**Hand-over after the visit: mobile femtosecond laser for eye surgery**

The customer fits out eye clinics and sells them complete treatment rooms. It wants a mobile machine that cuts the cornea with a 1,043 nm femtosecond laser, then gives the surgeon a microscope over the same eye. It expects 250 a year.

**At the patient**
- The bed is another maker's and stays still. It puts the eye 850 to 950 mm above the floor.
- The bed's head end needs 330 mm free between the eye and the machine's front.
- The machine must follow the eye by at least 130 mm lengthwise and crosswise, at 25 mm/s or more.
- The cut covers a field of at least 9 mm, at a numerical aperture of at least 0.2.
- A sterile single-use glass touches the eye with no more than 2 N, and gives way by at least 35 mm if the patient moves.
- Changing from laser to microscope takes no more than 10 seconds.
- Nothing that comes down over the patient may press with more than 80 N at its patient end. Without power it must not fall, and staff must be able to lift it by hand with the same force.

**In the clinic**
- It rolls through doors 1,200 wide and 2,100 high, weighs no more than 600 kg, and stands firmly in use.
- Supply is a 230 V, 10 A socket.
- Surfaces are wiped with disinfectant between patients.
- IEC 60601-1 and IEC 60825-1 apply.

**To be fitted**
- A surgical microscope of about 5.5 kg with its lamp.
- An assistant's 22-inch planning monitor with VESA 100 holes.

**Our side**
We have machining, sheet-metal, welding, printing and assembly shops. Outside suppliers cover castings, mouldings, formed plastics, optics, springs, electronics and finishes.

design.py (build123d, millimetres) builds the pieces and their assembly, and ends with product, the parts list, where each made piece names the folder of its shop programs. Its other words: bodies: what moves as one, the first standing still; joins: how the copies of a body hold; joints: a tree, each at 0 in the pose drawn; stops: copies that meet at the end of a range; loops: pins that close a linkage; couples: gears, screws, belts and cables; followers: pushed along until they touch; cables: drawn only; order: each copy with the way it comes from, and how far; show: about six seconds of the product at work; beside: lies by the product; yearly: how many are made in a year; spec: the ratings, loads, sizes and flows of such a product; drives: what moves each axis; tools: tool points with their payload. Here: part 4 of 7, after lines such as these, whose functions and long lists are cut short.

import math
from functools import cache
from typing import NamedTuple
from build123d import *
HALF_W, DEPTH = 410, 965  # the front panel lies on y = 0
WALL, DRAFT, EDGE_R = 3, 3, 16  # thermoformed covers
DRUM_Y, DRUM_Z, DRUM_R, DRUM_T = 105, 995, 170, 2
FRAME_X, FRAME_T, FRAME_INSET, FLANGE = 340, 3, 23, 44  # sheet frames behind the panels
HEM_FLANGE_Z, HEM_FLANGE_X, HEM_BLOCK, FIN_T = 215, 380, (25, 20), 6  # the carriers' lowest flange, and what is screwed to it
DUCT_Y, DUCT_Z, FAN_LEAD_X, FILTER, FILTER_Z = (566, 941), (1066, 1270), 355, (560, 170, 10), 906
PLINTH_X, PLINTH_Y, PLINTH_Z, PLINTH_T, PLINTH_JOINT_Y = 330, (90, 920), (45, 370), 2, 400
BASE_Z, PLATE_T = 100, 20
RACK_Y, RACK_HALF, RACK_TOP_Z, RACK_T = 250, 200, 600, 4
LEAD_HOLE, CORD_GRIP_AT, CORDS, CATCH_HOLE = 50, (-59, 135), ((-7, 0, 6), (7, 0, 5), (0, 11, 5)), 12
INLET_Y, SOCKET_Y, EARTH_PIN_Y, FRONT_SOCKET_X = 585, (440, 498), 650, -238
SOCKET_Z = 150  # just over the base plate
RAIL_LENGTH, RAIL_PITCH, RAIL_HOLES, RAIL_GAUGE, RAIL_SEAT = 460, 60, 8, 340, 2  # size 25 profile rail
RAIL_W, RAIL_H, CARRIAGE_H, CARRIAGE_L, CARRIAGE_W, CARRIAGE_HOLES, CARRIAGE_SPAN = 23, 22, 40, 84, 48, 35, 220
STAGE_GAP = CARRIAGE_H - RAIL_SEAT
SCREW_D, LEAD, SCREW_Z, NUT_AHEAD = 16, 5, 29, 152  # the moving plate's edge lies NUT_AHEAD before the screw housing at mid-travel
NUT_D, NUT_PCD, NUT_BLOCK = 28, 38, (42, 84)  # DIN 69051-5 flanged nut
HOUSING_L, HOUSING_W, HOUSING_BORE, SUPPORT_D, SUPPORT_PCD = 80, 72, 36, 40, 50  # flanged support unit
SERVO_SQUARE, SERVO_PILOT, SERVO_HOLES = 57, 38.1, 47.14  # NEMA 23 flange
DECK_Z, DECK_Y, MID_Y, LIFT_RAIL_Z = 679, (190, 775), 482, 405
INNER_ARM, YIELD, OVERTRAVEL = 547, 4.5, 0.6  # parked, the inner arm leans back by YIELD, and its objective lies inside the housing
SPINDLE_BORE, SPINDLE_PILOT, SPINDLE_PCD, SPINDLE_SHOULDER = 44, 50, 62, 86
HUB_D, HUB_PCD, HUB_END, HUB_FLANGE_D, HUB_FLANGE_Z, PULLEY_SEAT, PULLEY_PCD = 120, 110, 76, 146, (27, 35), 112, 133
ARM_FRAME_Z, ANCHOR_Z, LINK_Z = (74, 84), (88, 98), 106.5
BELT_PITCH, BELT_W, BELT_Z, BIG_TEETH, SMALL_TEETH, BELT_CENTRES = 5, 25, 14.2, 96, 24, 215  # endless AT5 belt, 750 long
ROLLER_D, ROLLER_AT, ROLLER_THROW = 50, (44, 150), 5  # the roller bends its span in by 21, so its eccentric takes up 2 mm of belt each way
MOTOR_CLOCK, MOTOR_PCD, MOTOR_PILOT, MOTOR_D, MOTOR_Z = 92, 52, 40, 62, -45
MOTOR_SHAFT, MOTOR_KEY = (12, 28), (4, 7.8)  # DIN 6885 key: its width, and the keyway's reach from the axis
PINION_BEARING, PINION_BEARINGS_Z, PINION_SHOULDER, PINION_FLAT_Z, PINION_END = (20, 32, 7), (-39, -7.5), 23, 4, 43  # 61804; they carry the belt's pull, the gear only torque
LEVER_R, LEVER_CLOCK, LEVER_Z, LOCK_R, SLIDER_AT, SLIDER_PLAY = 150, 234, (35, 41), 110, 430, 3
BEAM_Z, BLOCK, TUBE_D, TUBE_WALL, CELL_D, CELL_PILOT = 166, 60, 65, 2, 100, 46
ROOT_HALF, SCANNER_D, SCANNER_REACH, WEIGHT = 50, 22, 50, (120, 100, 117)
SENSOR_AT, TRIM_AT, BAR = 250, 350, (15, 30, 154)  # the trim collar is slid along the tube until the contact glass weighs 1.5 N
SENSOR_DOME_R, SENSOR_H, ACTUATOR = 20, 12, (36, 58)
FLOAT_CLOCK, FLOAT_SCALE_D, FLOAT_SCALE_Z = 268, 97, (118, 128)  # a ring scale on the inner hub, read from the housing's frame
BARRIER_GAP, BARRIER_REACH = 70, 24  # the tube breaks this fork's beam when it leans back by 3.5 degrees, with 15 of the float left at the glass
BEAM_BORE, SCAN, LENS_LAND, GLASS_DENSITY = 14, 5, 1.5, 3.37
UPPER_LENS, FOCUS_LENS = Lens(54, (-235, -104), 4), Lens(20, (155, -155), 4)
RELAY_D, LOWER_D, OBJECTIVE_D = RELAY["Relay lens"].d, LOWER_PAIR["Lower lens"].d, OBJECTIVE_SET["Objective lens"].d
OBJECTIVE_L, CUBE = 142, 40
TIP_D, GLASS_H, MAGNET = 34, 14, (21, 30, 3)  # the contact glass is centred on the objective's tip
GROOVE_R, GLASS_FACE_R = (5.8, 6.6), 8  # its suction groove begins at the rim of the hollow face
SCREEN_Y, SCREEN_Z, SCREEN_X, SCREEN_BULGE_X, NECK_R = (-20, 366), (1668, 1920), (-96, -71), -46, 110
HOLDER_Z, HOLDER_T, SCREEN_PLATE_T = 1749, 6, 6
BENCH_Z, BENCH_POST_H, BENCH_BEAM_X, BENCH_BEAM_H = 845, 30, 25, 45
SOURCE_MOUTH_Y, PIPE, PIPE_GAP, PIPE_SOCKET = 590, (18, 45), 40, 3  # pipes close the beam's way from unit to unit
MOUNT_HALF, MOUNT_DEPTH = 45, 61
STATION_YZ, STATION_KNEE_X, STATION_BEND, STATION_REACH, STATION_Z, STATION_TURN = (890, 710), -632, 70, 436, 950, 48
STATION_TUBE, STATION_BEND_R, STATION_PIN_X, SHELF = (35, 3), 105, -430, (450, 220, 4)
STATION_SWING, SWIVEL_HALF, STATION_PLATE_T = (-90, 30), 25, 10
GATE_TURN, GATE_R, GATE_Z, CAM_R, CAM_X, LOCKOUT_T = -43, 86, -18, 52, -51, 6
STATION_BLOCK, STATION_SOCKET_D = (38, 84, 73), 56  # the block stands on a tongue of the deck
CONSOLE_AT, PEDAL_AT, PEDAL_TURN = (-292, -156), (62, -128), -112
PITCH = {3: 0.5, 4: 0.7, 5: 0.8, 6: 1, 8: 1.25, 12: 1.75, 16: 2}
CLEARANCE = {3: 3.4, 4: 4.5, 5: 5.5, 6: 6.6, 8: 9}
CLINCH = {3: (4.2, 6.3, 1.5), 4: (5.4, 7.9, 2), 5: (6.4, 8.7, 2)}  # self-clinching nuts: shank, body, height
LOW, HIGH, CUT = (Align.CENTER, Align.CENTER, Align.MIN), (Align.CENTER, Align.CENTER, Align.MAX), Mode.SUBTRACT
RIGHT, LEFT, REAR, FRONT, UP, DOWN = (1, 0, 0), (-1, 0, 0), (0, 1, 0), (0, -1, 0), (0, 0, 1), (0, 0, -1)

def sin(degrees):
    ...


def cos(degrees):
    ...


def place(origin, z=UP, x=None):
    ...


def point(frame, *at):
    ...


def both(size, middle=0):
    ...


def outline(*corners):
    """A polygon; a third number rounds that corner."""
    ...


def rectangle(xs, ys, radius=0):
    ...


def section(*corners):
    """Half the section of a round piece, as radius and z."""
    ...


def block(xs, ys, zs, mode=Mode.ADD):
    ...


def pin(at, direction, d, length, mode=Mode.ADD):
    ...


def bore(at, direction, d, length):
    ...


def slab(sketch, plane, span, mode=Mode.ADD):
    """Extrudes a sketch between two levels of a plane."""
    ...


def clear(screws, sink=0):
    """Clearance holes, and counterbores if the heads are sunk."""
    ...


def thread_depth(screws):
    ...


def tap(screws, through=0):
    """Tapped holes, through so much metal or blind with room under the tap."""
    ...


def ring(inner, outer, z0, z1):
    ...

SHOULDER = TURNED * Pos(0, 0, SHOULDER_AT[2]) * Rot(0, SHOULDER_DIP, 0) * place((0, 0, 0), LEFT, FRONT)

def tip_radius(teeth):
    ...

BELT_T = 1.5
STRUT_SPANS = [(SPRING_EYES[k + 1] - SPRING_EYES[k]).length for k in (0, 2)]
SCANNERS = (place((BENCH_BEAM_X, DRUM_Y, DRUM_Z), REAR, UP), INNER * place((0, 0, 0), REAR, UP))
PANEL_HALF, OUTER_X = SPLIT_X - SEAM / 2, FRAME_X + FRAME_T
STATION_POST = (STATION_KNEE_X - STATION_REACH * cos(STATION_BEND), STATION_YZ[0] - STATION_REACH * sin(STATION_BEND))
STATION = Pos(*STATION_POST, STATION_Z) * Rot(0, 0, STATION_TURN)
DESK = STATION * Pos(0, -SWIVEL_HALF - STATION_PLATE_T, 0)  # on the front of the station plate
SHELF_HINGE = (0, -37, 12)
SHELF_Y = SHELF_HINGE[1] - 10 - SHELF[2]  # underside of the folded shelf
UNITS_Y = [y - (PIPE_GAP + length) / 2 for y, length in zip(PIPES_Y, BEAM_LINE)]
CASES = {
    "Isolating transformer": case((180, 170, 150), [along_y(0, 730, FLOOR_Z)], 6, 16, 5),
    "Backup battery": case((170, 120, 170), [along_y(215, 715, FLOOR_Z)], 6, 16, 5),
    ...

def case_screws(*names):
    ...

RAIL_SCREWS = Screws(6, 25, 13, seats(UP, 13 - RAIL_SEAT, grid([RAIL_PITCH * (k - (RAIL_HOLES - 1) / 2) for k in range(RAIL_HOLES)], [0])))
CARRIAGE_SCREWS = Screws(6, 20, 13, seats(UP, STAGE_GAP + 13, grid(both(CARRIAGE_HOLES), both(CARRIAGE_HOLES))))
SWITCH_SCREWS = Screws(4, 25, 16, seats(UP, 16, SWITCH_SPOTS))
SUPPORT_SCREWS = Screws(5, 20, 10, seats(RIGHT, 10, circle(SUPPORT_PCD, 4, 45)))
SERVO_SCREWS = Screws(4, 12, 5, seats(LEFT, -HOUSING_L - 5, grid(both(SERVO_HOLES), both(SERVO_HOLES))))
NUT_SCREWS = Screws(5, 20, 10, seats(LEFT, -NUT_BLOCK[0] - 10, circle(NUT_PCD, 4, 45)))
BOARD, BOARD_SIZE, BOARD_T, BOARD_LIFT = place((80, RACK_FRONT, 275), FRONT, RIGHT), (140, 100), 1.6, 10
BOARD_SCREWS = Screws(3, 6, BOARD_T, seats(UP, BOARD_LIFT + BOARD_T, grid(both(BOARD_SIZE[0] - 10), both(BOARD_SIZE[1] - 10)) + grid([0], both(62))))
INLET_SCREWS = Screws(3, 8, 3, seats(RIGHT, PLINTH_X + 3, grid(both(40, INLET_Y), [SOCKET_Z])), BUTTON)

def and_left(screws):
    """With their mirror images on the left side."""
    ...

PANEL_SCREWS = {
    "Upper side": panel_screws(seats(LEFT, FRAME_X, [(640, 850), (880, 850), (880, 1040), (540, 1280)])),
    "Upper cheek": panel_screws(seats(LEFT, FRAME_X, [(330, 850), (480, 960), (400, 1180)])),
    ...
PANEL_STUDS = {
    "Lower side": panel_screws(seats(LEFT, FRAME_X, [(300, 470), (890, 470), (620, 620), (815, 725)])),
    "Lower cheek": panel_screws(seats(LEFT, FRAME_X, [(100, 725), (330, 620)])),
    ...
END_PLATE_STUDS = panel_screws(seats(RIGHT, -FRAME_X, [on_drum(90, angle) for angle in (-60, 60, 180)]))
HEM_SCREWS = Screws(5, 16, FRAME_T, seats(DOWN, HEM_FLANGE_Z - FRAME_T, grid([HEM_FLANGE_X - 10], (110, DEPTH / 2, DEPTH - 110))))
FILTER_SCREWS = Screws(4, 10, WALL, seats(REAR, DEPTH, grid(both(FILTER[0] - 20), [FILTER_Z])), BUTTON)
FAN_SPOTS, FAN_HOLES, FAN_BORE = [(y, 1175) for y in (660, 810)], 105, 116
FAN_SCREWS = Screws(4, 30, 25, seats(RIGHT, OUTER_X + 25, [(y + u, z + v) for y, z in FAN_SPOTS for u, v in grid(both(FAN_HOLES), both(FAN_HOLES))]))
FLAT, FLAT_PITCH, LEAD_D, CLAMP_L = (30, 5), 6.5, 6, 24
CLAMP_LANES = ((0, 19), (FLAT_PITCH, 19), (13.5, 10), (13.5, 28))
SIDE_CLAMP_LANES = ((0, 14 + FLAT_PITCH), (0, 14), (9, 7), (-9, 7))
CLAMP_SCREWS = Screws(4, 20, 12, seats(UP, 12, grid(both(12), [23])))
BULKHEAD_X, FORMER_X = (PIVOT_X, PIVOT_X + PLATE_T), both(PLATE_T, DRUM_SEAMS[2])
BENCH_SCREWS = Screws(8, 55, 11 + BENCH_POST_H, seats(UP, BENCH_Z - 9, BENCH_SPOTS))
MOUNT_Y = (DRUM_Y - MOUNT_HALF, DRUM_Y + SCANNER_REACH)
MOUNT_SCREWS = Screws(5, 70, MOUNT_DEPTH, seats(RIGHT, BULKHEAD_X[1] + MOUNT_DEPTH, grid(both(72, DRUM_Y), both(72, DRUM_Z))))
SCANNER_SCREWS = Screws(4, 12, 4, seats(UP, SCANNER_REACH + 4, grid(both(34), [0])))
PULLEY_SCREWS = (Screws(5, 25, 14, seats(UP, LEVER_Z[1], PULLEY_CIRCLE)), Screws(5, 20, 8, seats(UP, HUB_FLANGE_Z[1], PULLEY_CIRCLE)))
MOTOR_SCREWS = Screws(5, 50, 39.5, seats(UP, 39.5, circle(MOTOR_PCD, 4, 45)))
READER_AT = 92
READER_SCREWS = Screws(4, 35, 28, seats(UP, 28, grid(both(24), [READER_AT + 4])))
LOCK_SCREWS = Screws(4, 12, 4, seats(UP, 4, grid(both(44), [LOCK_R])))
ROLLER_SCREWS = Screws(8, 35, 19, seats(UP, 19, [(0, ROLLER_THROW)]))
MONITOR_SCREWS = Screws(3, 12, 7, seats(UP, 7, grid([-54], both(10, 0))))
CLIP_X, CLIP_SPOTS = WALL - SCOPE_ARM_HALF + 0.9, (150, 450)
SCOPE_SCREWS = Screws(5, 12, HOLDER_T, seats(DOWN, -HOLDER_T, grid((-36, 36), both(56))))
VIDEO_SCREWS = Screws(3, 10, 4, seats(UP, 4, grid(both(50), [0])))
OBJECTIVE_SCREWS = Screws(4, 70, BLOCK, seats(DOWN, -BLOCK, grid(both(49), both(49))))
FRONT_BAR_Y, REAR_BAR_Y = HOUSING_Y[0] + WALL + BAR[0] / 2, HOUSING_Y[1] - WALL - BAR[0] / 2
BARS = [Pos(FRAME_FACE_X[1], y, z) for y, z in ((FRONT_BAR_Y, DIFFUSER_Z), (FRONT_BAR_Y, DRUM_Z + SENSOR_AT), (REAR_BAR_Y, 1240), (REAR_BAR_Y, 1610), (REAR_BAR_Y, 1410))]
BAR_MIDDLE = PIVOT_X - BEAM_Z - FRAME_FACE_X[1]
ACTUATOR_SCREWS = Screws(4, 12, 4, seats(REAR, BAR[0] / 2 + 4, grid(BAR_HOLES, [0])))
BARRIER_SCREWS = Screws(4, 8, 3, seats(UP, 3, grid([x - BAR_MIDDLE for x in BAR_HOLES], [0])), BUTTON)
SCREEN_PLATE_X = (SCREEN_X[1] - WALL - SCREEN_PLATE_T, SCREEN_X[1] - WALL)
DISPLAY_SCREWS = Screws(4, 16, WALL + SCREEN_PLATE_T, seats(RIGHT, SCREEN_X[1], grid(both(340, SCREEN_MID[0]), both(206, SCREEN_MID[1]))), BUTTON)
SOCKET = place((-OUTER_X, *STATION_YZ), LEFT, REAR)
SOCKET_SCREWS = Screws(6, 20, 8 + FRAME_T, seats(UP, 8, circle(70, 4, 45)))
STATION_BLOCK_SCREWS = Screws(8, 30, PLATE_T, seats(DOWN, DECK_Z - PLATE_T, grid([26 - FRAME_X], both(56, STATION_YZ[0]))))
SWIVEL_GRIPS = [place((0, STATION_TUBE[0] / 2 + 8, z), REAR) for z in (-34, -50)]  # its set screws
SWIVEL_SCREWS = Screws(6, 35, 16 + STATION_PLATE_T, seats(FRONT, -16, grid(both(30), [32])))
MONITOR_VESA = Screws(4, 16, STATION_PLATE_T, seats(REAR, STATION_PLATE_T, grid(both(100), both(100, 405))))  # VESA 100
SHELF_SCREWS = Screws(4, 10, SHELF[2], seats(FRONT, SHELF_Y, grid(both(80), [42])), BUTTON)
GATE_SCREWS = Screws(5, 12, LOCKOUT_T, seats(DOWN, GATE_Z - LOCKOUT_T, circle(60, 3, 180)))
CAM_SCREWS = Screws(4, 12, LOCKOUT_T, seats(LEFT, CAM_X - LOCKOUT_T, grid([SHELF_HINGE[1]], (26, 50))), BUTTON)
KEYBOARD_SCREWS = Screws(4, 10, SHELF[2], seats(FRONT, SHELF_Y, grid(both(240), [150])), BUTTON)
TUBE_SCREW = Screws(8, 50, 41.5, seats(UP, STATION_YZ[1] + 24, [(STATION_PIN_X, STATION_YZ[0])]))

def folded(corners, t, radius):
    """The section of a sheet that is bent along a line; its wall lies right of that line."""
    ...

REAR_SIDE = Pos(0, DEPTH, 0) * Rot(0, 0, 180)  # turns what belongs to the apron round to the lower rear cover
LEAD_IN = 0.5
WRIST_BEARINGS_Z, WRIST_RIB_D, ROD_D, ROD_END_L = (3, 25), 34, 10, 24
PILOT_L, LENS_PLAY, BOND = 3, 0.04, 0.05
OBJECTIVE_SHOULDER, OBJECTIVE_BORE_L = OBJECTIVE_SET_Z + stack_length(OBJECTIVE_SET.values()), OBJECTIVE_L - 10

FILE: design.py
def make_objective():
    lens_r, pilot_r, tip_r, (exit_d, magnet_d, magnet_h) = OBJECTIVE_D / 2, OBJECTIVE_D / 2 + 1.98, TIP_D / 2, MAGNET
    with BuildPart() as objective:
        revolve(section((lens_r + 0.3, -PILOT_L), (pilot_r - LEAD_IN, -PILOT_L), (pilot_r, LEAD_IN - PILOT_L), (pilot_r, 0), (40, 0), (40, 12), (26, 12), (26, OBJECTIVE_L - 34),
                        (33, OBJECTIVE_L - 20), (33, OBJECTIVE_L - 12), (tip_r, OBJECTIVE_L - 5.5), (tip_r, OBJECTIVE_L - 1), (tip_r - 0.6, OBJECTIVE_L),
                        (magnet_d / 2 + BOND, OBJECTIVE_L), (magnet_d / 2 + BOND, OBJECTIVE_L - magnet_h), (exit_d / 2, OBJECTIVE_L - magnet_h), (exit_d / 2, OBJECTIVE_BORE_L),
                        (lens_r - LENS_LAND, OBJECTIVE_BORE_L), (lens_r - LENS_LAND, OBJECTIVE_SHOULDER), (lens_r, OBJECTIVE_SHOULDER), (lens_r, 0.3 - PILOT_L)), Axis.Z)
        tap(OBJECTIVE_SCREWS, through=12)
    return objective.part


# ---------------------------------------------------------------- optical bench
def make_bench():
    with BuildPart() as bench:
        with BuildSketch(Plane.XY.offset(BENCH_Z)):
            add(outline((-5, 62, 6), (78, 62, 6), (78, 395, 20), (280, 395, 6), (280, 925, 6), (-5, 925, 6)))
        extrude(amount=-PLATE_T)
        clear(BENCH_SCREWS, sink=9)
        tap(case_screws("Laser source"), through=PLATE_T)
        tap(case_screws("Attenuator", "Shutter", "Energy monitor", "Beam expander", "Steering mirrors", "Scan controller"))
    return bench.part


def make_bench_post():
    return ring(CLEARANCE[8], 30, 0, BENCH_POST_H)


def make_beam_pipe():
    return ring(BEAM_BORE, PIPE[0], *both(PIPE[1]))


def make_scanner_mount():
    """Closes the beam's way from the steering mirrors over the first scan mirror into the spindle."""
    with BuildPart() as mount:
        block((BULKHEAD_X[1], BULKHEAD_X[1] + MOUNT_DEPTH), MOUNT_Y, both(2 * MOUNT_HALF, DRUM_Z))
        bore((BULKHEAD_X[1], DRUM_Y, DRUM_Z), RIGHT, SPINDLE_PCD + 14, 7)  # over the spindle's screws
        bore((BULKHEAD_X[1], DRUM_Y, DRUM_Z), RIGHT, 30, BENCH_BEAM_X - BULKHEAD_X[1] + 13)
        bore((BENCH_BEAM_X, MOUNT_Y[1], DRUM_Z), FRONT, SCANNER_D, SCANNER_REACH)
        bore((BENCH_BEAM_X, DRUM_Y, DRUM_Z - MOUNT_HALF), UP, BEAM_BORE + 2, MOUNT_HALF)
        clear(MOUNT_SCREWS)
        tap(SCANNER_SCREWS.at(SCANNERS[0]))
    return mount.part


# ================================================================ planning station
def make_station_block():
    with BuildPart() as station_block:
        block((-FRAME_X, STATION_BLOCK[0] - FRAME_X), both(STATION_BLOCK[1], STATION_YZ[0]), (DECK_Z, DECK_Z + STATION_BLOCK[2]))
        bore((-FRAME_X, *STATION_YZ), RIGHT, 24, STATION_BLOCK[0])
        tap(SOCKET_SCREWS.at(SOCKET))
        tap(STATION_BLOCK_SCREWS)
    return station_block.part


def make_station_socket():
    bore_r, end = STATION_TUBE[0] / 2 + 0.1, 100
    with BuildPart() as socket:
        revolve(section((12, 0), (43, 0), (43, 8), (STATION_SOCKET_D / 2, 8), (STATION_SOCKET_D / 2, end), (bore_r + 1, end), (bore_r, end - 1), (bore_r, 8), (12, 8)), Axis.Z)
        clear(SOCKET_SCREWS)
        cross = TUBE_SCREW.at(SOCKET.inverse())
        clear(cross._replace(grip=20), sink=5)
        tap(cross._replace(grip=30), through=25)
    return socket.part


def station_line():
    return [(-OUTER_X - 8, *STATION_YZ), (STATION_KNEE_X, *STATION_YZ), (*STATION_POST, STATION_YZ[1]), (*STATION_POST, STATION_Z)]


def make_station_tube():
    d, wall = STATION_TUBE
    with BuildPart() as tube:
        with BuildLine() as path:
            FilletPolyline(*station_line(), radius=STATION_BEND_R)
        with BuildSketch(Plane(station_line()[0], z_dir=LEFT)):
            Circle(d / 2)
            Circle(d / 2 - wall, mode=CUT)
        sweep(path=path.line)
        clear(TUBE_SCREW._replace(grip=45))
    return tube.part


def make_station_plate():
    with BuildPart() as plate:
        with BuildSketch(Plane.XZ):
            add(outline((-32, 0, 5), (32, 0, 5), (64, 330, 20), (64, 470, 10), (-64, 470, 10), (-64, 330, 20)))
        extrude(amount=-STATION_PLATE_T)
        clear(SWIVEL_SCREWS)
        clear(MONITOR_VESA)
    return plate.part


def make_shelf():
    wide, deep, t = SHELF
    with BuildPart() as shelf:
        lips = folded(((wide / 2, SHELF_Y + 22), (wide / 2, SHELF_Y), (-wide / 2, SHELF_Y), (-wide / 2, SHELF_Y + 22)), t, 2 * t)
        slab(lips, Plane.XY, (22, 22 + deep))
        clear(SHELF_SCREWS)
        clear(KEYBOARD_SCREWS)
    return shelf.part


def make_swivel_gate():
    edge = CAM_X + 0.05
    with BuildPart() as gate:
        with BuildSketch(Plane.XY.offset(GATE_Z)) as plan:
            Circle(GATE_R)
            add(outline((edge, -2 * GATE_R), (3 * GATE_R * cos(40), -3 * GATE_R * sin(40)), (0, 0), (edge, 0)), mode=Mode.INTERSECT)
            Circle(SWIVEL_HALF + 12)
            fillet(plan.vertices().filter_by(lambda corner: corner.X > GATE_R / 2 or (corner.X < edge + 1 and corner.Y > -1)), 5)
            Circle(SWIVEL_HALF + 0.2, mode=CUT)
        extrude(amount=-LOCKOUT_T)
        clear(GATE_SCREWS)
    return gate.part


def make_shelf_cam():
    _, y, z = SHELF_HINGE
    with BuildPart() as cam:
        with BuildSketch(Plane.YZ.offset(CAM_X)):
            with Locations((y, z)):
                Circle(CAM_R)
            add(outline((y, z - CAM_R), (y, z), (y - CAM_R, z, 4), (y - CAM_R, z - CAM_R)), mode=Mode.INTERSECT)
            add(outline((y, z - 12), (y + 9, z), (y + 9, 57, 5), (y - 9, 57, 5), (y - 9, z + 10), (y - 19, z)))
        extrude(amount=-LOCKOUT_T)
        clear(CAM_SCREWS)
    return cam.part


def make_safety_board():
    with BuildPart() as board:
        with BuildSketch():
            Rectangle(*BOARD_SIZE)
            with Locations(*[tuple(seat.position)[:2] for seat in BOARD_SCREWS.seats]):
                Circle(1.6, mode=CUT)
        extrude(amount=BOARD_T)
    return board.part


# ================================================================ bought parts; castors, rollers, fans and switches are each one piece
def turned(*corners):
    with BuildPart() as part:
        revolve(section(*corners), Axis.Z)
    return part.part


def tapped(screws, through=0):
    """The tapped holes of a bought part that these screws go into."""
    deep = through or thread_depth(screws)
    return [thread(False, screws.d, point(seat, 0, 0, -screws.grip), point(seat, 0, 0, -screws.grip - deep)) for seat in screws.seats]


def thread(male, d, start, end, pitch=None):
    return {"male": male, "d": d, "pitch": pitch or PITCH[d], "from": [round(v, 3) for v in start], "to": [round(v, 3) for v in end]}


def stud(d, length, z=0, pitch=None):
    return [thread(True, d, (0, 0, z), (0, 0, z - length), pitch)]


def make_castor():
    """Its stem points to -z."""
    with BuildPart() as castor:
        revolve(section((0, -19), (8, -19), (8, 0), (22, 0), (22, 14), (0, 14)), Axis.Z)
        slab(outline((-20, 14), (20, 14), (40, 62, 12), (22, 76, 8), (8, 62)), Plane.XZ, both(16))
        for y in (8, -30):
            pin((24, y, BASE_Z - 37.5), REAR, 75, 22)
    return castor.part


def make_foot():
    """A spanner reaches its hexagon under the plinth."""
    with BuildPart() as foot:
        revolve(section((0, -PLATE_T), (8, -PLATE_T), (8, BASE_Z - 16), (12, BASE_Z - 16), (30, BASE_Z - 10), (30, BASE_Z), (0, BASE_Z)), Axis.Z)
        with BuildSketch(Plane.XY.offset(BASE_Z - 16)):
            RegularPolygon(12, 6, major_radius=False)
        extrude(amount=-12)
    return foot.part


@cache
def make_case(name):
    (length, wide, high), _, screws = CASES[name]
    with BuildPart() as unit:
        with BuildSketch():
            RectangleRounded(length, wide, 4)
        extrude(amount=high)
        in_beam = CASES[name].places[0].position.Y in UNITS_Y
        block(both(length + 8 * screws.d), both(36 if in_beam else wide - 10), (0, screws.grip))
        clear(screws)
        if screws.length <= screws.grip + RACK_T:  # on the rack it stands on its flanges alone
            block(both(length), both(wide), (0, 1), CUT)
        if in_beam:
            bore((length / 2, 0, BENCH_BEAM_H), LEFT, BEAM_BORE, length / 2 + BEAM_BORE / 2 + 1 if name == "Steering mirrors" else length)
            for side in (1,) if name == "Steering mirrors" else (1, -1):
                bore((side * length / 2, 0, BENCH_BEAM_H), (-side, 0, 0), PIPE[0] + 0.1, PIPE_SOCKET)
        if name == "Beam expander":
            bore((-15, 0, BENCH_BEAM_H), RIGHT, FOCUS_LENS.d + 0.05, FOCUS_LENS.edge + 2 * FOCUS_TRAVEL)
            bore((-17, 0, BENCH_BEAM_H), RIGHT, FOCUS_LENS.d - 2 * LENS_LAND, FOCUS_LENS.edge + 2 * FOCUS_TRAVEL + 4)
        if name == "Cord grip":
            for x, y, d in CORDS:
                bore((x, y, 0), UP, d, high)
        if name == "Steering mirrors":
            bore((0, 0, BENCH_BEAM_H), UP, BEAM_BORE - 0.5, high)
        if name == "Laser source":
            where = CASES[name].places[0].position
            pin((-length / 2, where.X - BENCH_BEAM_X, BENCH_BEAM_H), LEFT, 24, where.Y - length / 2 - SOURCE_MOUTH_Y)
            bore((SOURCE_MOUTH_Y - where.Y, where.X - BENCH_BEAM_X, BENCH_BEAM_H), RIGHT, PIPE[0] + 0.1, PIPE_SOCKET)
    return unit.part


FOCUS_TRAVEL = 5  # each way; it moves the focus by 0.55 in the cornea
FOCUS = CASES["Beam expander"].places[0] * place((FOCUS_TRAVEL - 15, 0, BENCH_BEAM_H), RIGHT)


@cache
def make_lens(lens):
    """Each face has a flat land round it, which is wider round a deep hollow."""
    rim_r = (lens.d - LENS_PLAY) / 2
    with BuildPart() as glass:
        with BuildSketch(Plane.XZ):
            with BuildLine():
                vertices = []
                for radius, z, hollow_face in zip(lens.radii, (0, lens.edge), (lens.radii[0] < 0, lens.radii[1] > 0)):
                    clear_r = min(lens.d / 2 - LENS_LAND, 0.8 * abs(radius) if hollow_face else lens.d)
                    vertices.append((0, z - radius + math.copysign(math.sqrt(radius ** 2 - clear_r ** 2), radius)))
                    TangentArc(vertices[-1], (clear_r, z), tangent=(1, 0))
                    Line((clear_r, z), (rim_r, z))
                Line((rim_r, 0), (rim_r, lens.edge))
                Line(*vertices)
            make_face()
        revolve(axis=Axis.Z)
    return glass.part


def rail_section(grow=0):
    half, waist, top = RAIL_W / 2 + grow, RAIL_W / 2 - 3 + grow, RAIL_H - RAIL_SEAT + grow
    side = [(half, -RAIL_SEAT), (half, 6 + grow), (waist, 9 + grow), (waist, 12 - grow), (half, 15 - grow), (half, top)]
    return outline(*side, *[(-y, z) for y, z in reversed(side)])


@cache
def make_rail():
    with BuildPart() as rail:
        slab(rail_section(), Plane.YZ, both(RAIL_LENGTH))
        clear(RAIL_SCREWS, sink=10)
    return rail.part


@cache
def make_carriage():
    with BuildPart() as carriage:
        block(both(CARRIAGE_L), both(CARRIAGE_W), (3.5, STAGE_GAP))
        slab(rail_section(0.05), Plane.YZ, both(CARRIAGE_L), CUT)
        tap(CARRIAGE_SCREWS)
    return carriage.part


def make_buffer(d, high, stud_d, stud_length):
    return turned((0, -stud_length), (stud_d / 2, -stud_length), (stud_d / 2, 0), (d / 2, 0), (d / 2, high, 1.5), (0, high))


def make_limit_switch():
    with BuildPart() as switch:
        block(both(20), (-15, 12), (0, SWITCH_SCREWS.grip))
        Cylinder(CLEARANCE[4] / 2, 40, mode=CUT)
    return switch.part


ALONG_X = Rot(0, 90, 0)  # a round part's z along a drive's screw
SCREW_END, SERVO_SHAFT_D = 232, 8


def make_support_unit():
    with BuildPart() as unit:
        block((0, 10), both(52), both(52))
        pin((0, 0, 0), LEFT, SUPPORT_D - 0.04, 17)
        bore((10, 0, 0), LEFT, 12.04, 27)
        clear(SUPPORT_SCREWS)
    return unit.part


def flatted(d):
    """The section of a shaft with a flat."""
    with BuildSketch() as shaft:
        Circle(d / 2)
        add(rectangle((d / 2 - 1, d), both(d)), mode=CUT)
    return shaft.sketch


def make_ball_screw():
    with BuildPart() as screw:
        revolve(section((0, -29), (5, -29), (5, -27), (6, -27), (6, 10.05), (SCREW_D / 2, 10.05), (SCREW_D / 2, SCREW_END - 1), (SCREW_D / 2 - 1, SCREW_END), (0, SCREW_END)), Axis.Z)
        slab(flatted(10), Plane.XY, (-45, -29))
    return screw.part


def make_ball_nut():
    with BuildPart() as nut:
        pin((-NUT_BLOCK[0], 0, 0), LEFT, 48, 10)
        pin((-NUT_BLOCK[0], 0, 0), RIGHT, NUT_D - 0.04, 32)
        bore((0, 0, 0), LEFT, SCREW_D + 0.1, 60)
        clear(NUT_SCREWS)
    return nut.part


def make_coupling():
    with BuildPart() as coupling:
        revolve(section((0, -62), (15, -62), (15, -52), (13, -51), (13, -41), (15, -40), (15, -30), (0, -30)), Axis.Z)
        slab(flatted(SERVO_SHAFT_D), Plane.XY, (-62, -46), CUT)
        slab(flatted(10), Plane.XY, (-46, -30), CUT)
    return coupling.part


def make_servo(length):
    face = -HOUSING_L
    with BuildPart() as servo:
        slab(rectangle(both(SERVO_SQUARE), both(SERVO_SQUARE), 4), Plane.YZ, (face - 5, face))
        body = [(a * u, b * v) for a, b, turn in ((1, 1, 1), (-1, 1, -1), (-1, -1, 1), (1, -1, -1)) for u, v in ((28, 12), (12, 28))[::turn]]
        slab(outline(*body), Plane.YZ, (face - length, face - 5))
        pin((face, 0, 0), RIGHT, SERVO_PILOT, 1.6)
        bore((face + 2, 0, 0), LEFT, SERVO_SHAFT_D + 0.06, 22)
        clear(SERVO_SCREWS)
    return servo.part


def make_servo_shaft():
    with BuildPart() as shaft:
        pin((0, 0, -HOUSING_L - 19.9), UP, SERVO_SHAFT_D, 35)
        slab(flatted(SERVO_SHAFT_D), Plane.XY, (-HOUSING_L, -47))
    return shaft.part


@cache
def make_bearing_ring(size, outer):
    bore_d, outer_d, width = size
    middle = (bore_d + outer_d) / 2
    return ring(middle + 0.06, outer_d, 0, width) if outer else ring(bore_d, middle, 0, width)


ARM_MOTOR_L = 180


def make_arm_motor():
    shaft_r = MOTOR_SHAFT[0] / 2 + 0.03
    with BuildPart() as motor:
        revolve(section((0, -ARM_MOTOR_L), (22, -ARM_MOTOR_L), (22, -135), (26, -135), (26, -58), (MOTOR_D / 2, -58), (MOTOR_D / 2, 0), (MOTOR_PILOT / 2 - 0.02, 0),
                        (MOTOR_PILOT / 2 - 0.02, 3), (shaft_r, 3), (shaft_r, -10), (10, -10), (10, -20), (0, -20)), Axis.Z)
        tap(MOTOR_SCREWS)
    return motor.part


def make_arm_motor_shaft():
    """With its key, and the shoulder that holds it in the gear."""
    (d, length), (wide, reach) = MOTOR_SHAFT, MOTOR_KEY
    with BuildPart() as shaft:
        pin((0, 0, -19.95), UP, 19.9, 9.9)
        pin((0, 0, length), DOWN, d - 0.02, length + 15)
        block((0, reach - 0.3), both(wide - 0.02), (6, length - 2))
    return shaft.part


def toothed(teeth):
    with BuildSketch() as wheel:
        Circle(tip_radius(teeth))
        with PolarLocations(tip_radius(teeth), teeth):
            Polygon((-1.1, -1.3), (0.5, -2), (0.5, 2), (-1.1, 1.3), align=None, mode=CUT)
    return wheel.sketch


@cache
def make_big_pulley():
    with BuildPart() as pulley:
        slab(toothed(BIG_TEETH), Plane.XY, (2, HUB_FLANGE_Z[0]))
        Cylinder(PULLEY_SEAT / 2, 60, mode=CUT)
        tap(PULLEY_SCREWS[1], through=BELT_W)
    return pulley.part


SET_SCREW_Z = 35


@cache
def make_clutch_pulley():
    z0, z1 = both(BELT_W + 0.6, BELT_Z)
    with BuildPart() as pulley:
        slab(toothed(SMALL_TEETH), Plane.XY, (z0, z1))
        pin((0, 0, z0), DOWN, 42, 1)
        pin((0, 0, z1), UP, 42, 16)
        pin((0, 0, z0), DOWN, PINION_SHOULDER, z0 - PINION_BEARINGS_Z[1] - PINION_BEARING[2])
        slab(flatted(PINION_BEARING[0]), Plane.XY, (0, 45), CUT)
        bore((0, 0, PINION_FLAT_Z + 1), DOWN, PINION_BEARING[0], 10)
        bore((8, 0, SET_SCREW_Z), RIGHT, 4, 14)
    return pulley.part


@cache
def make_belt():
    def run(grow):
        """Counter-clockwise round both pulleys; the roller lies outside the loop, so its radius counts as negative."""
        wheels = [(Vector(0, 0), tip_radius(BIG_TEETH) + grow), (Vector(*ROLLER_AT), grow - ROLLER_D / 2 - BELT_T - 0.05), (Vector(0, BELT_CENTRES), tip_radius(SMALL_TEETH) + grow)]
        spans = []
        for (a, ra), (b, rb) in zip(wheels, wheels[1:] + wheels[:1]):
            side = (b - a).normalized().rotate(Axis.Z, math.degrees(math.asin((ra - rb) / (b - a).length)) - 90)
            spans.append((a + side * ra, b + side * rb))
        with BuildSketch() as loop:
            with BuildLine():
                for (start, end), (onward, _) in zip(spans, spans[1:] + spans[:1]):
                    Line(start, end)
                    TangentArc(end, onward, tangent=end - start)
            make_face()
        return loop.sketch

    with BuildPart() as belt:
        slab(run(BELT_T + 0.02), Plane.XY, both(BELT_W, BELT_Z))
        slab(run(0.02), Plane.XY, both(BELT_W, BELT_Z), CUT)
    return belt.part


def make_roller():
    with BuildPart() as roller:
        revolve(section((0, 0), (15, 0), (15, 1), (ROLLER_D / 2, 1), (ROLLER_D / 2, BELT_W + 2.5), (0, BELT_W + 2.5)), Axis.Z)
        clear(ROLLER_SCREWS, sink=10)
    return roller.part


def make_trim_collar():
    with BuildPart() as collar:
        add(ring(TUBE_D + 0.03, TUBE_D + 28, *both(19, TRIM_AT)))
        for x in both(TUBE_D + 14):
            bore((x, 10, TRIM_AT), REAR, 11, 30)
    return collar.part


def make_reader():
    with BuildPart() as reader:
        block(both(36), (HUB_FLANGE_D / 2 + 6, READER_AT + 12), (0, HUB_FLANGE_Z[1] - 0.5))
        clear(READER_SCREWS, sink=7)
    return reader.part


def make_float_reader():
    """Its nose reaches over the levelling rod's pin to the scale."""
    low, high = (z - ARM_FRAME_Z[1] for z in FLOAT_SCALE_Z)
    with BuildPart() as reader:
        block(both(36), (READER_AT - 10, READER_AT + 12), (0, high))
        block(both(16), (FLOAT_SCALE_D / 2 + 1, READER_AT), (low + 1, high))
        clear(READER_SCREWS, sink=high)
    return reader.part


def make_float_barrier():
    half, t = BARRIER_GAP / 2, BARRIER_SCREWS.grip
    with BuildPart() as barrier:
        block(both(BARRIER_GAP + 24), both(BAR[1]), (0, t))
        block(both(BARRIER_GAP - 20), both(BAR[1]), (t / 2, t), CUT)
        for side in (-1, 1):
            block((side * half, side * (half + 12)), (6, BAR[1] / 2), (t, BARRIER_REACH - BAR[0] / 2 + 6))
            bore((side * half, 10.5, BARRIER_REACH - BAR[0] / 2), (side, 0, 0), 3, 1)
        clear(BARRIER_SCREWS)
    return barrier.part


def make_lock():
    with BuildPart() as lock:
        block(both(56), both(18, LOCK_R), (0, LOCK_SCREWS.grip))
        pin((0, LOCK_R, 0), UP, 30, 26)
        pin((0, LOCK_R, 0), UP, 9.5, LEVER_Z[0] - 1)
        clear(LOCK_SCREWS)
    return lock.part


def make_microswitch():
    with BuildPart() as switch:
        block((-59, -49), both(20), (0, MONITOR_SCREWS.grip))
        pin((-49, 0, 3.5), RIGHT, 3, 3)
        clear(MONITOR_SCREWS)
    return switch.part


@cache
def make_shoulder_screw(d, length, thread_length):
    (across, high, key), r, thread_r = {8: (13, 5.5, 4), 10: (16, 7, 5)}[d], d / 2 - 0.01, d / 2 - 1
    with BuildPart() as screw:
        revolve(section((0, -thread_length), (thread_r, -thread_length), (thread_r, 0), (r, 0), (r, length), (across / 2, length), (across / 2, length + high), (0, length + high)), Axis.Z)
        with BuildSketch(Plane.XY.offset(length + high)):
            RegularPolygon(key / 2, 6, major_radius=False)
        extrude(amount=-3, mode=CUT)
    return screw.part


GAS_SPRINGS = ((8, 18, 280, 286), (10, 22, 190, 200))  # rod, tube, and the lengths of tube and rod; both still push when their arm is parked, and are strapped short for fitting


def eye(x, toward):
    pin((x, 0, -5), UP, 18, 10)
    pin((x, 0, 0), toward, 8, 25)
    bore((x, 0, -5), UP, 10.06, 10)


def make_gas_tube(k):
    rod_d, tube_d, length, _ = GAS_SPRINGS[k]
    with BuildPart() as tube:
        eye(0, RIGHT)
        pin((24, 0, 0), RIGHT, tube_d, length)
        bore((34, 0, 0), RIGHT, rod_d + 0.1, length)
    return tube.part


def make_gas_rod(k):
    rod_d, _, _, length = GAS_SPRINGS[k]
    with BuildPart() as rod:
        eye(STRUT_SPANS[k], LEFT)
        pin((STRUT_SPANS[k] - 24, 0, 0), LEFT, rod_d, length)
    return rod.part


@cache
def make_rod_end():
    with BuildPart() as end:
        Cylinder(10, 6.75)
        pin((0, 9, 0), REAR, 6, ROD_END_L + 3)
        Sphere(6.38, mode=CUT)
    return end.part


def make_rod_nut():
    with BuildPart() as nut:
        with BuildSketch():
            RegularPolygon(5, 6, major_radius=False)
            Circle(3, mode=CUT)
        extrude(amount=5.2)
    return nut.part


@cache
def make_rod_end_ball():
    with BuildPart() as ball:
        Sphere(6.35)
        Box(20, 20, 9, mode=Mode.INTERSECT)
        Cylinder(3.02, 20, mode=CUT)
    return ball.part


def make_scanner():
    with BuildPart() as scanner:
        pin((0, 0, 16), UP, SCANNER_D - 0.04, 60)
        block(both(44), both(26), (SCANNER_REACH, SCANNER_REACH + SCANNER_SCREWS.grip))
        bore((0, 0, 16), UP, 4.06, 12)
        clear(SCANNER_SCREWS)
    return scanner.part


def make_scan_mirror():
    with BuildPart() as mirror_rotor:
        pin((0, 0, 8), UP, 4, 19.9)
        with Locations(Rot(0, 0, -45)):
            Box(21, 1.5, 16)
    return mirror_rotor.part


def make_video_camera():
    with BuildPart() as camera:
        pin((0, 0, 0), UP, 62, VIDEO_SCREWS.grip)
        block(both(36), both(36), (0, 8))
        clear(VIDEO_SCREWS)
    return camera.part


def sensor_tip(lean):
    """How far from its tie bar the force sensor's dome meets the beam tube, when that leans back by so much."""
    return DRUM_Y + (SENSOR_AT * sin(lean) - TUBE_D / 2 - SENSOR_DOME_R) / cos(lean) + SENSOR_DOME_R - FRONT_BAR_Y - BAR[0] / 2


DOCK = BARS[1] * place((BAR_MIDDLE, BAR[0] / 2, 0), REAR, RIGHT)
DOCK_STROKE, DOCK_ROD_END, DOCK_COLLAR = round(sensor_tip(YIELD) - sensor_tip(0), 1), sensor_tip(YIELD) - SENSOR_H - 0.01, (47, 53)


def make_actuator():
    with BuildPart() as actuator:
        slab(rectangle(both(92), both(BAR[1] - 2), 4), Plane.XY, (0, ACTUATOR_SCREWS.grip))
        pin((0, 0, 0), UP, *ACTUATOR)
        bore((0, 0, DOCK_COLLAR[1]), DOWN, 14.1, DOCK_COLLAR[1] - DOCK_COLLAR[0] + DOCK_STROKE)
        bore((0, 0, DOCK_COLLAR[1]), UP, 10.06, ACTUATOR[1])
        clear(ACTUATOR_SCREWS.at(DOCK.inverse() * BARS[1]))
    return actuator.part


def make_actuator_rod():
    low, high = DOCK_COLLAR
    return turned((0, low), (7, low), (7, high), (5, high), (5, DOCK_ROD_END), (2, DOCK_ROD_END), (2, DOCK_ROD_END - 10), (0, DOCK_ROD_END - 10))


def make_force_sensor():
    with BuildPart() as sensor:
        pin((0, 0, 0), UP, 20, SENSOR_H + 1)
        with Locations((0, 0, SENSOR_H - SENSOR_DOME_R)):
            Sphere(SENSOR_DOME_R, mode=Mode.INTERSECT)
        pin((0, 0, 0), DOWN, 4, 8)
    return sensor.part

def cable_clamp(ys, high, lanes, slot):
    with BuildPart() as clamp:
        block(both(CLAMP_L), ys, (0, high))
        for y, z in lanes[:2]:
            slab(rectangle(both(slot[0] + 0.2, y), both(slot[1] + 0.2, z), 1), Plane.YZ, both(CLAMP_L), CUT)
        for lane in lanes[2:]:
            bore((-CLAMP_L / 2, *lane), RIGHT, LEAD_D + 0.2, CLAMP_L)
        clear(CLAMP_SCREWS, sink=high)
    return clamp.part


def make_clamp():
    return cable_clamp((-6, 30), 36, CLAMP_LANES, FLAT[::-1])


def make_side_clamp():
    return cable_clamp((-19, 30), 26, SIDE_CLAMP_LANES, FLAT)


def make_filter():
    with BuildPart() as cassette:
        block(both(FILTER[0]), (DEPTH - WALL - FILTER[2], DEPTH - WALL), both(FILTER[1], FILTER_Z))
        tap(FILTER_SCREWS, through=FILTER[2])
    return cassette.part


def cuboid(xs, ys, zs):
    with BuildPart() as part:
        block(xs, ys, zs)
    return part.part


def make_contact_glass():
    """Its collar slides over the objective's tip. The groove round its lens holds the eye by suction."""
    # The single-use hose from its nipple to a suction port is fitted only for a treatment
    collar_r, (inner, outer, _), slant = TIP_D / 2 + 0.03, MAGNET, (cos(20), 0, -sin(20))
    with BuildPart() as glass:
        revolve(section((0, 9), (8, 9), (inner / 2, 1.5), (outer / 2, 1.5), (outer / 2, 0), (collar_r, 0), (collar_r, -4.5), (collar_r + LEAD_IN, -5), (collar_r + 2, -5), (collar_r + 2, 2),
                        (GLASS_FACE_R, GLASS_H), (GROOVE_R[1], GLASS_H), (GROOVE_R[1], GLASS_H - 2), (GROOVE_R[0], GLASS_H - 2), (GROOVE_R[0], GLASS_H), (0, GLASS_H)), Axis.Z)
        with Locations((0, 0, GLASS_H + 20.2)):
            Sphere(21, mode=CUT)
        groove = Vector(GROOVE_R[1] - 0.4, 0, GLASS_H - 1.4)
        pin(groove + Vector(slant) * 2.5, slant, 3, 14)
        bore(groove, slant, 1.2, 17)
    return glass.part


def make_suction_lip():
    """It stands 0.4 to 1.1 proud of an eye of radius 15 to 21 that lies on the glass, and is bent back by it."""
    inner = GROOVE_R[1]
    return turned(*[(r, GLASS_H + z) for r, z in ((inner, 0), (GLASS_FACE_R, 0), (GLASS_FACE_R, 0.3), (inner + 0.5, 0.5), (inner + 1.3, 1.4), (inner + 1, 1.7), (inner, 0.6))])


def make_display():
    with BuildPart() as display:
        slab(offset(rectangle(SCREEN_Y, SCREEN_Z, 12), -WALL - 1, mode=Mode.PRIVATE), Plane.YZ, (SCREEN_X[0] - 0.5, SCREEN_PLATE_X[0]))
        tap(DISPLAY_SCREWS)
    return display.part


def make_monitor():
    with BuildPart() as monitor:
        slab(rectangle(both(520), both(320, 405), 8), Plane.XZ, (15, 35))
        slab(rectangle(both(400), both(240, 405), 20), Plane.XZ, (0, 15))
        slab(rectangle(both(496), both(286, 410)), Plane.XZ, (34, 35), CUT)
        tap(MONITOR_VESA)
    return monitor.part


def make_keyboard():
    bottom = SHELF_Y + SHELF[2]
    with BuildPart() as keyboard:
        slab(rectangle(both(300), both(120, 150), 6), Plane.XZ, (-bottom - 12, -bottom))
        with BuildSketch(Plane.XZ.offset(-bottom - 12)):
            with Locations((0, 150)), GridLocations(19, 19, 15, 5):
                Rectangle(16, 16)
        extrude(amount=-3)
        tap(KEYBOARD_SCREWS)
    return keyboard.part


SWIVEL_PEG_R, SWIVEL_THREADS = 20, SWIVEL_SCREWS.at(STATION.inverse() * DESK)
SWIVEL_FLANGE_T, GATE_THREADS = 7, GATE_SCREWS.at(Rot(0, 0, GATE_TURN))


def make_swivel_base():
    with BuildPart() as base:
        tube_r = STATION_TUBE[0] / 2 + 0.03
        revolve(section((tube_r, -60), (SWIVEL_HALF, -60), (SWIVEL_HALF, 6), (14, 6), (14, 22), (8, 22), (8, 0), (tube_r, 0)), Axis.Z)
        add(ring(2 * SWIVEL_HALF, 72, GATE_Z, GATE_Z + SWIVEL_FLANGE_T))
        tap(GATE_THREADS, through=SWIVEL_FLANGE_T)
        pin((0, SWIVEL_PEG_R, 6), UP, 6, 6)
        for grip in SWIVEL_GRIPS:
            bore(grip.position, FRONT, 6, 10)
    return base.part


def make_swivel_head():
    with BuildLine() as track:
        CenterArc((0, 0), SWIVEL_PEG_R, 90 - STATION_SWING[1], STATION_SWING[1] - STATION_SWING[0])
    with BuildPart() as head:
        slab(rectangle(both(2 * SWIVEL_HALF), both(2 * SWIVEL_HALF), 4), Plane.XY, (6, 56))
        bore((0, 0, 0), UP, 28.06, 22.1)
        bore((0, 0, 0), UP, 16, 56)
        with BuildSketch():
            SlotArc(track.line.edge(), 6.04)
        extrude(amount=13, mode=CUT)
        tap(SWIVEL_THREADS)
    return head.part


def make_hinge_base():
    _, y, z = SHELF_HINGE
    ledge = z + SHELF_Y - y
    with BuildPart() as base:
        block(both(100), (-16, 0), (ledge - 8, 44))
        block(both(58), (y, -16), both(20, z))
        pin((-29, y, z), RIGHT, 20, 58)
        pin((-50, y, z), RIGHT, 8, 100)
        block(both(100), (-62, -16), (ledge - 8, ledge))
        for side in (-1, 1):
            block((side * 30, side * 50), (y + 10, -16), (36, 44))
        clear(SWIVEL_SCREWS._replace(grip=16))
    return base.part


def make_hinge_leaf():
    _, y, z = SHELF_HINGE
    with BuildPart() as leaf:
        for side in (-1, 1):
            pin((side * 29.1, y, z), (side, 0, 0), 20, 20.9)
            block((side * 29.1, -side * CAM_X), both(20, y), (z, 56))
        block(both(100), (y - 10, y - 4), (46, 56))
        bore((-50, y, z), RIGHT, 8.04, 100)
        tap(SHELF_SCREWS)
        tap(CAM_SCREWS)
    return leaf.part


def panel_device(behind, *head, d=22):
    """Goes through a panel and takes a ring nut behind it."""
    return turned((0, -behind), (d / 2, -behind), (d / 2, 0), *head)


def make_stop_button():
    return panel_device(45, (15, 0), (15, 12), (10, 12), (10, 17), (19, 17), (19, 25, 3), (10, 30), (0, 31))


def make_key_switch():
    with BuildPart() as switch:
        add(panel_device(45, (15, 0), (14, 14), (0, 14)))
        slab(outline((-4, 14), (4, 14), (4, 20), (13, 24, 3), (13, 44, 6), (-13, 44, 6), (-13, 24, 3), (-4, 20)), Plane.XZ, both(4))
    return switch.part


def make_joystick():
    return panel_device(18, (17, 0), (15, 8), (7, 16), (7, 34), (19, 42, 5), (20, 84, 8), (0, 86))


def make_socket():
    return panel_device(18, (14, 0), (14, 3), (11, 3), (11, 14), (8, 14), (8, 4), (0, 4))


LUER, SUCTION_BORE = (4.28, 0.06, 8), 2.5  # ISO 80369-7 female Luer cone: mouth, taper and depth


def make_suction_port():
    (mouth, taper, deep), behind, tip = LUER, 18, 12
    with BuildPart() as port:
        add(panel_device(behind, (11, 0), (11, 6), (4, 6), (3, tip), (mouth / 2, tip), ((mouth - taper * deep) / 2, tip - deep), (0, tip - deep), d=12))
        bore((0, 0, tip), DOWN, SUCTION_BORE, tip + behind)
    return port.part


def make_side_camera():
    return panel_device(22, (7.5, 0), (7.5, 3), (4, 3), (0, 4), d=12)


def make_push_button():
    return panel_device(22, (11, 0), (11, 2), (9, 2), (9, 4, 1), (0, 4), d=12)


def make_earth_pin():
    return panel_device(14, (10, 0), (10, 3), (3, 3), (3, 20, 1), (0, 20), d=12)


def make_ranger():
    return turned((0, -HOLDER_T + 0.5), (6, -HOLDER_T + 0.5), (6, 0), (9, 0), (9, 10), (0, 10))


def make_inlet():
    with BuildPart() as inlet:
        block((PLINTH_X, PLINTH_X + 3), both(48, INLET_Y), both(54, SOCKET_Z))
        block((PLINTH_X - 32, PLINTH_X), both(27, INLET_Y), both(47, SOCKET_Z))
        block((PLINTH_X - 14, PLINTH_X + 3), both(23, INLET_Y), (SOCKET_Z - 21, SOCKET_Z - 5), CUT)
        block((PLINTH_X, PLINTH_X + 6), both(19, INLET_Y), (SOCKET_Z + 8, SOCKET_Z + 21))
        clear(INLET_SCREWS)
    return inlet.part


@cache
def make_fan():
    with BuildPart() as fan:
        with BuildSketch():
            RectangleRounded(120, 120, 6)
            Circle(57, mode=CUT)
            Circle(22)
            with PolarLocations(39, 7):
                Rectangle(40, 6, rotation=10)
            with GridLocations(FAN_HOLES, FAN_HOLES, 2, 2):
                Circle(CLEARANCE[4] / 2, mode=CUT)
        extrude(amount=FAN_SCREWS.grip)
        for z in (0, FAN_SCREWS.grip - 1.5):
            add([ring(d, d + 3, z, z + 1.5) for d in (58, 76, 94)])
    return fan.part


def make_set_screw(d, length):
    return turned((0, -length), (0.32 * d, -length), (d / 2, 0.18 * d - length), (d / 2, 0), (d / 4, 0), (d / 4, -d / 2), (0, -d / 2))


def make_clinch_nut(d):
    shank, body, high = CLINCH[d]
    return turned((d / 2, -0.9), (shank / 2, -0.9), (shank / 2, 0), (body / 2, 0), (body / 2, high), (d / 2, high))


def make_grommet(hole, t):
    r, lip_r = hole / 2, hole / 2 + min(1.5, hole / 15)
    return turned((r - 2.5, -1.5), (lip_r, -1.5), (lip_r, 0), (r, 0), (r, t), (lip_r, t), (lip_r, t + 1.5), (r - 2.5, t + 1.5))


def make_catch_bush():
    r = CATCH_HOLE / 2 - 0.03
    return turned((3.6, -FRAME_T), (r, -FRAME_T), (r, 0), (r + 3, 0), (r + 3, 2), (3, 2), (3, 0.6 - FRAME_T))


def make_ball_stud():
    return turned((0, -FRAME_T - 12), (2.5, -FRAME_T - 12), (2.5, -FRAME_T), (3.5, -FRAME_T), (2.95, 0.55 - FRAME_T), (2.95, 2), (3.6, 2.4), (3.6, 4), (2, 7), (0, 7))


def make_earth_lug(d=4, across=9):
    with BuildPart() as lug:
        slab(rectangle((-across / 2, across / 2 + 3.5), both(across), across / 2 - 0.5), Plane.XY, (0, 1))
        pin((across / 2 + 0.5, 0, 2.5), RIGHT, 4.5, 11)
        Cylinder(d / 2 + 0.15, 4, mode=CUT)
    return lug.part


@cache
def make_standoff(d, length, stud_length):
    with BuildPart() as standoff:
        with BuildSketch():
            RegularPolygon({3: 5.5, 4: 7, 5: 8}[d] / 2, 6, major_radius=False)
        extrude(amount=length)
        pin((0, 0, 0), DOWN, d, stud_length)
        bore((0, 0, length), DOWN, d, min(length - 3, 10))
    return standoff.part


def standoff_threads(d, length, stud_length):
    return stud(d, stud_length) + [thread(False, d, (0, 0, length), (0, 0, length - min(length - 3, 10)))]


# ---------------------------------------------------------------- microscope: its eyepieces point to -x
EYE_TILT, EYE_ROOT = 9, (-36, 180)
EYEPIECES = [place((EYE_ROOT[0], y, EYE_ROOT[1]), (-cos(EYE_TILT), 0, sin(EYE_TILT))) for y in both(66)]
KNOBS = ([place((x, y, z), (0, y, 0)) for x, y, z in ((-13, -49, 74), (-13, 49, 74), (78, -42, 104), (78, 42, 104))]
         + [Pos(70, 0, 132), Pos(-70, 0, 210)])
SMALL_KNOB = place((72, -42, 52), FRONT)
LAMP_KNOBS = (place((0, -26, -18), FRONT), place((-26, -26, -58), FRONT))


def make_microscope():
    with BuildPart() as scope:
        slab(rectangle((-62, 96), both(104), 50), Plane.XY, (0, 12))
        slab(rectangle((-59, 93), both(98), 47), Plane.XY, (12, 26))
        for inset, zs in ((0, (26, 115)), (1.5, (115, 117)), (0, (117, 140))):  # with the seam under its top cover
            slab(rectangle((inset - 56, 40 - inset), both(98 - 2 * inset), 36 - inset), Plane.XY, zs)
        slab(outline((0, 26), (90, 26), (100, 60, 10), (100, 132, 12), (0, 132)), Plane.XZ, both(84))
        pin((-10, 0, 140), UP, 74, 10)
        slab(outline((-46, 150, 4), (30, 150, 10), (30, 190, 20), (-50, 210), (-88, 210, 6), (-88, 178, 6), (-46, 168)), Plane.XZ, both(64))
        for eyepiece in EYEPIECES:
            add(eyepiece * turned((0, -14), (28, -14, 12), (28, 44, 2), (25, 46), (25, 70), (0, 70)))  # prism housing and tube
        bore((0, 0, 0), UP, 48, 6)
        tap(SCOPE_SCREWS)
    return scope.part


def make_eyepiece():
    return turned((0, 70), (21, 70), (21, 96), (23, 98), (23, 122, 3), (14, 122), (13, 116), (0, 116))


@cache
def make_knob(d=30, high=26):
    with BuildPart() as knob:
        revolve(section((0, 0), (d / 2 - 4, 0), (d / 2 - 4, 5), (d / 2, 6), (d / 2, high, 3), (0, high)), Axis.Z)
        with PolarLocations(d / 2 + 1, 12), Locations((0, 0, 8)):
            Cylinder(2, high, align=LOW, mode=CUT)
    return knob.part


def make_slit_lamp():
    with BuildPart() as lamp:
        slab(outline((-26, 0), (14, 0), (14, -30, 8), (-14, -84, 10), (-48, -76, 10), (-40, -34, 8)), Plane.XZ, both(52))
        pin((0, 0, 0), UP, 8, HOLDER_T - 0.5)
    return lamp.part


# ---------------------------------------------------------------- foot controls
CONSOLE, PEDAL = Pos(*CONSOLE_AT), Pos(*PEDAL_AT) * Rot(0, 0, PEDAL_TURN)
CONSOLE_DECK = place((0, 0, 42), (-sin(6), 0, cos(6)), (cos(6), 0, sin(6)))


def make_console():
    with BuildPart() as console:
        slab(rectangle((-155, 120), both(220), 26), Plane.XY, (0, 70))
        with Locations(CONSOLE_DECK):
            Box(400, 400, 60, align=LOW, mode=CUT)
        fillet(console.faces().sort_by(Axis.Z)[-1].edges(), 8)
        with BuildSketch(Plane.XY.offset(22)):
            add(rectangle((60, 158), both(190), 30))
            add(rectangle((60, 144), both(162), 16), mode=CUT)
        extrude(amount=14)
        with BuildSketch(CONSOLE_DECK * Pos(-84, 0, 0)):  # the ridge between the treads
            SlotOverall(112, 26)
        extrude(amount=16, taper=12)
    return console.part


def make_tread():
    with BuildPart() as tread:
        slab(rectangle(both(110), both(76), 10), Plane.XY, (0, 12))
        with Locations((0, 0, 12)), GridLocations(14, 0, 7, 1):
            Box(3, 76, 3, mode=CUT)
    return tread.part


def make_console_stick():
    return turned((0, 0), (24, 0), (20, 10), (8, 18), (8, 30), (17, 34, 3), (17, 50, 6), (0, 52))


def make_pedal_hood():
    with BuildPart() as hood:
        slab(outline((-60, 0), (70, 0), (70, 40, 20), (0, 120, 40), (-60, 130)), Plane.XZ, both(130))
        slab(outline((-61, 5), (66, 5), (66, 38, 16), (-2, 116, 36), (-61, 126)), Plane.XZ, both(122), CUT)
    return hood.part


def make_pedal():
    with BuildPart() as pedal:
        slab(outline((-55, 5), (55, 5), (55, 34, 6), (-55, 22, 6)), Plane.XZ, both(90))
    return pedal.part


# ================================================================ where the screws and the repeated pieces sit
def on_boss(screws):
    """A boss stands on the far side of the frame that its screw passes."""
    return [seat * Pos(0, 0, -screws.grip) * Rot(180, 0, 0) for seat in screws.seats]


def gathered(*sets):
    return sets[0]._replace(seats=[seat for screws in sets for seat in screws.seats])


def panel_set(table, *names):
    return gathered(*[and_left(table[name]) for name in names])


def behind_sheet(screws, t):
    """Where the clinch nuts for these screws sit."""
    return on_boss(screws._replace(grip=screws.grip + t))


BOSSES = {"Side boss": gathered(panel_set(PANEL_SCREWS, "Upper side", "Upper cheek", "Lower cheek"), panel_set(PANEL_STUDS, "Lower side", "Lower cheek")),
          "Panel boss": gathered(panel_set(PANEL_SCREWS, "Band", "Slope"), panel_set(PANEL_STUDS, "Apron", "Band", "Port strip", "Top")),
          "Cap boss": gathered(panel_set(PANEL_SCREWS, "Drum cap"), END_PLATE_STUDS)}
CATCHES = gathered(panel_set(PANEL_STUDS, *PANEL_STUDS), END_PLATE_STUDS).seats
FINS = [side * Pos(x, 0, 0) for side in (Location(), REAR_SIDE) for x in (0, FIN_T - 2 * FRAME_X)]
HEM_BLOCKS = [Pos(seat.position.X, seat.position.Y, HEM_FLANGE_Z) * Rot(0, 0, 180 * (seat.position.X < 0)) for seat in and_left(HEM_SCREWS).seats]
CLIPS = [SHOULDER * Pos(0, y, 0) for y in CLIP_SPOTS]
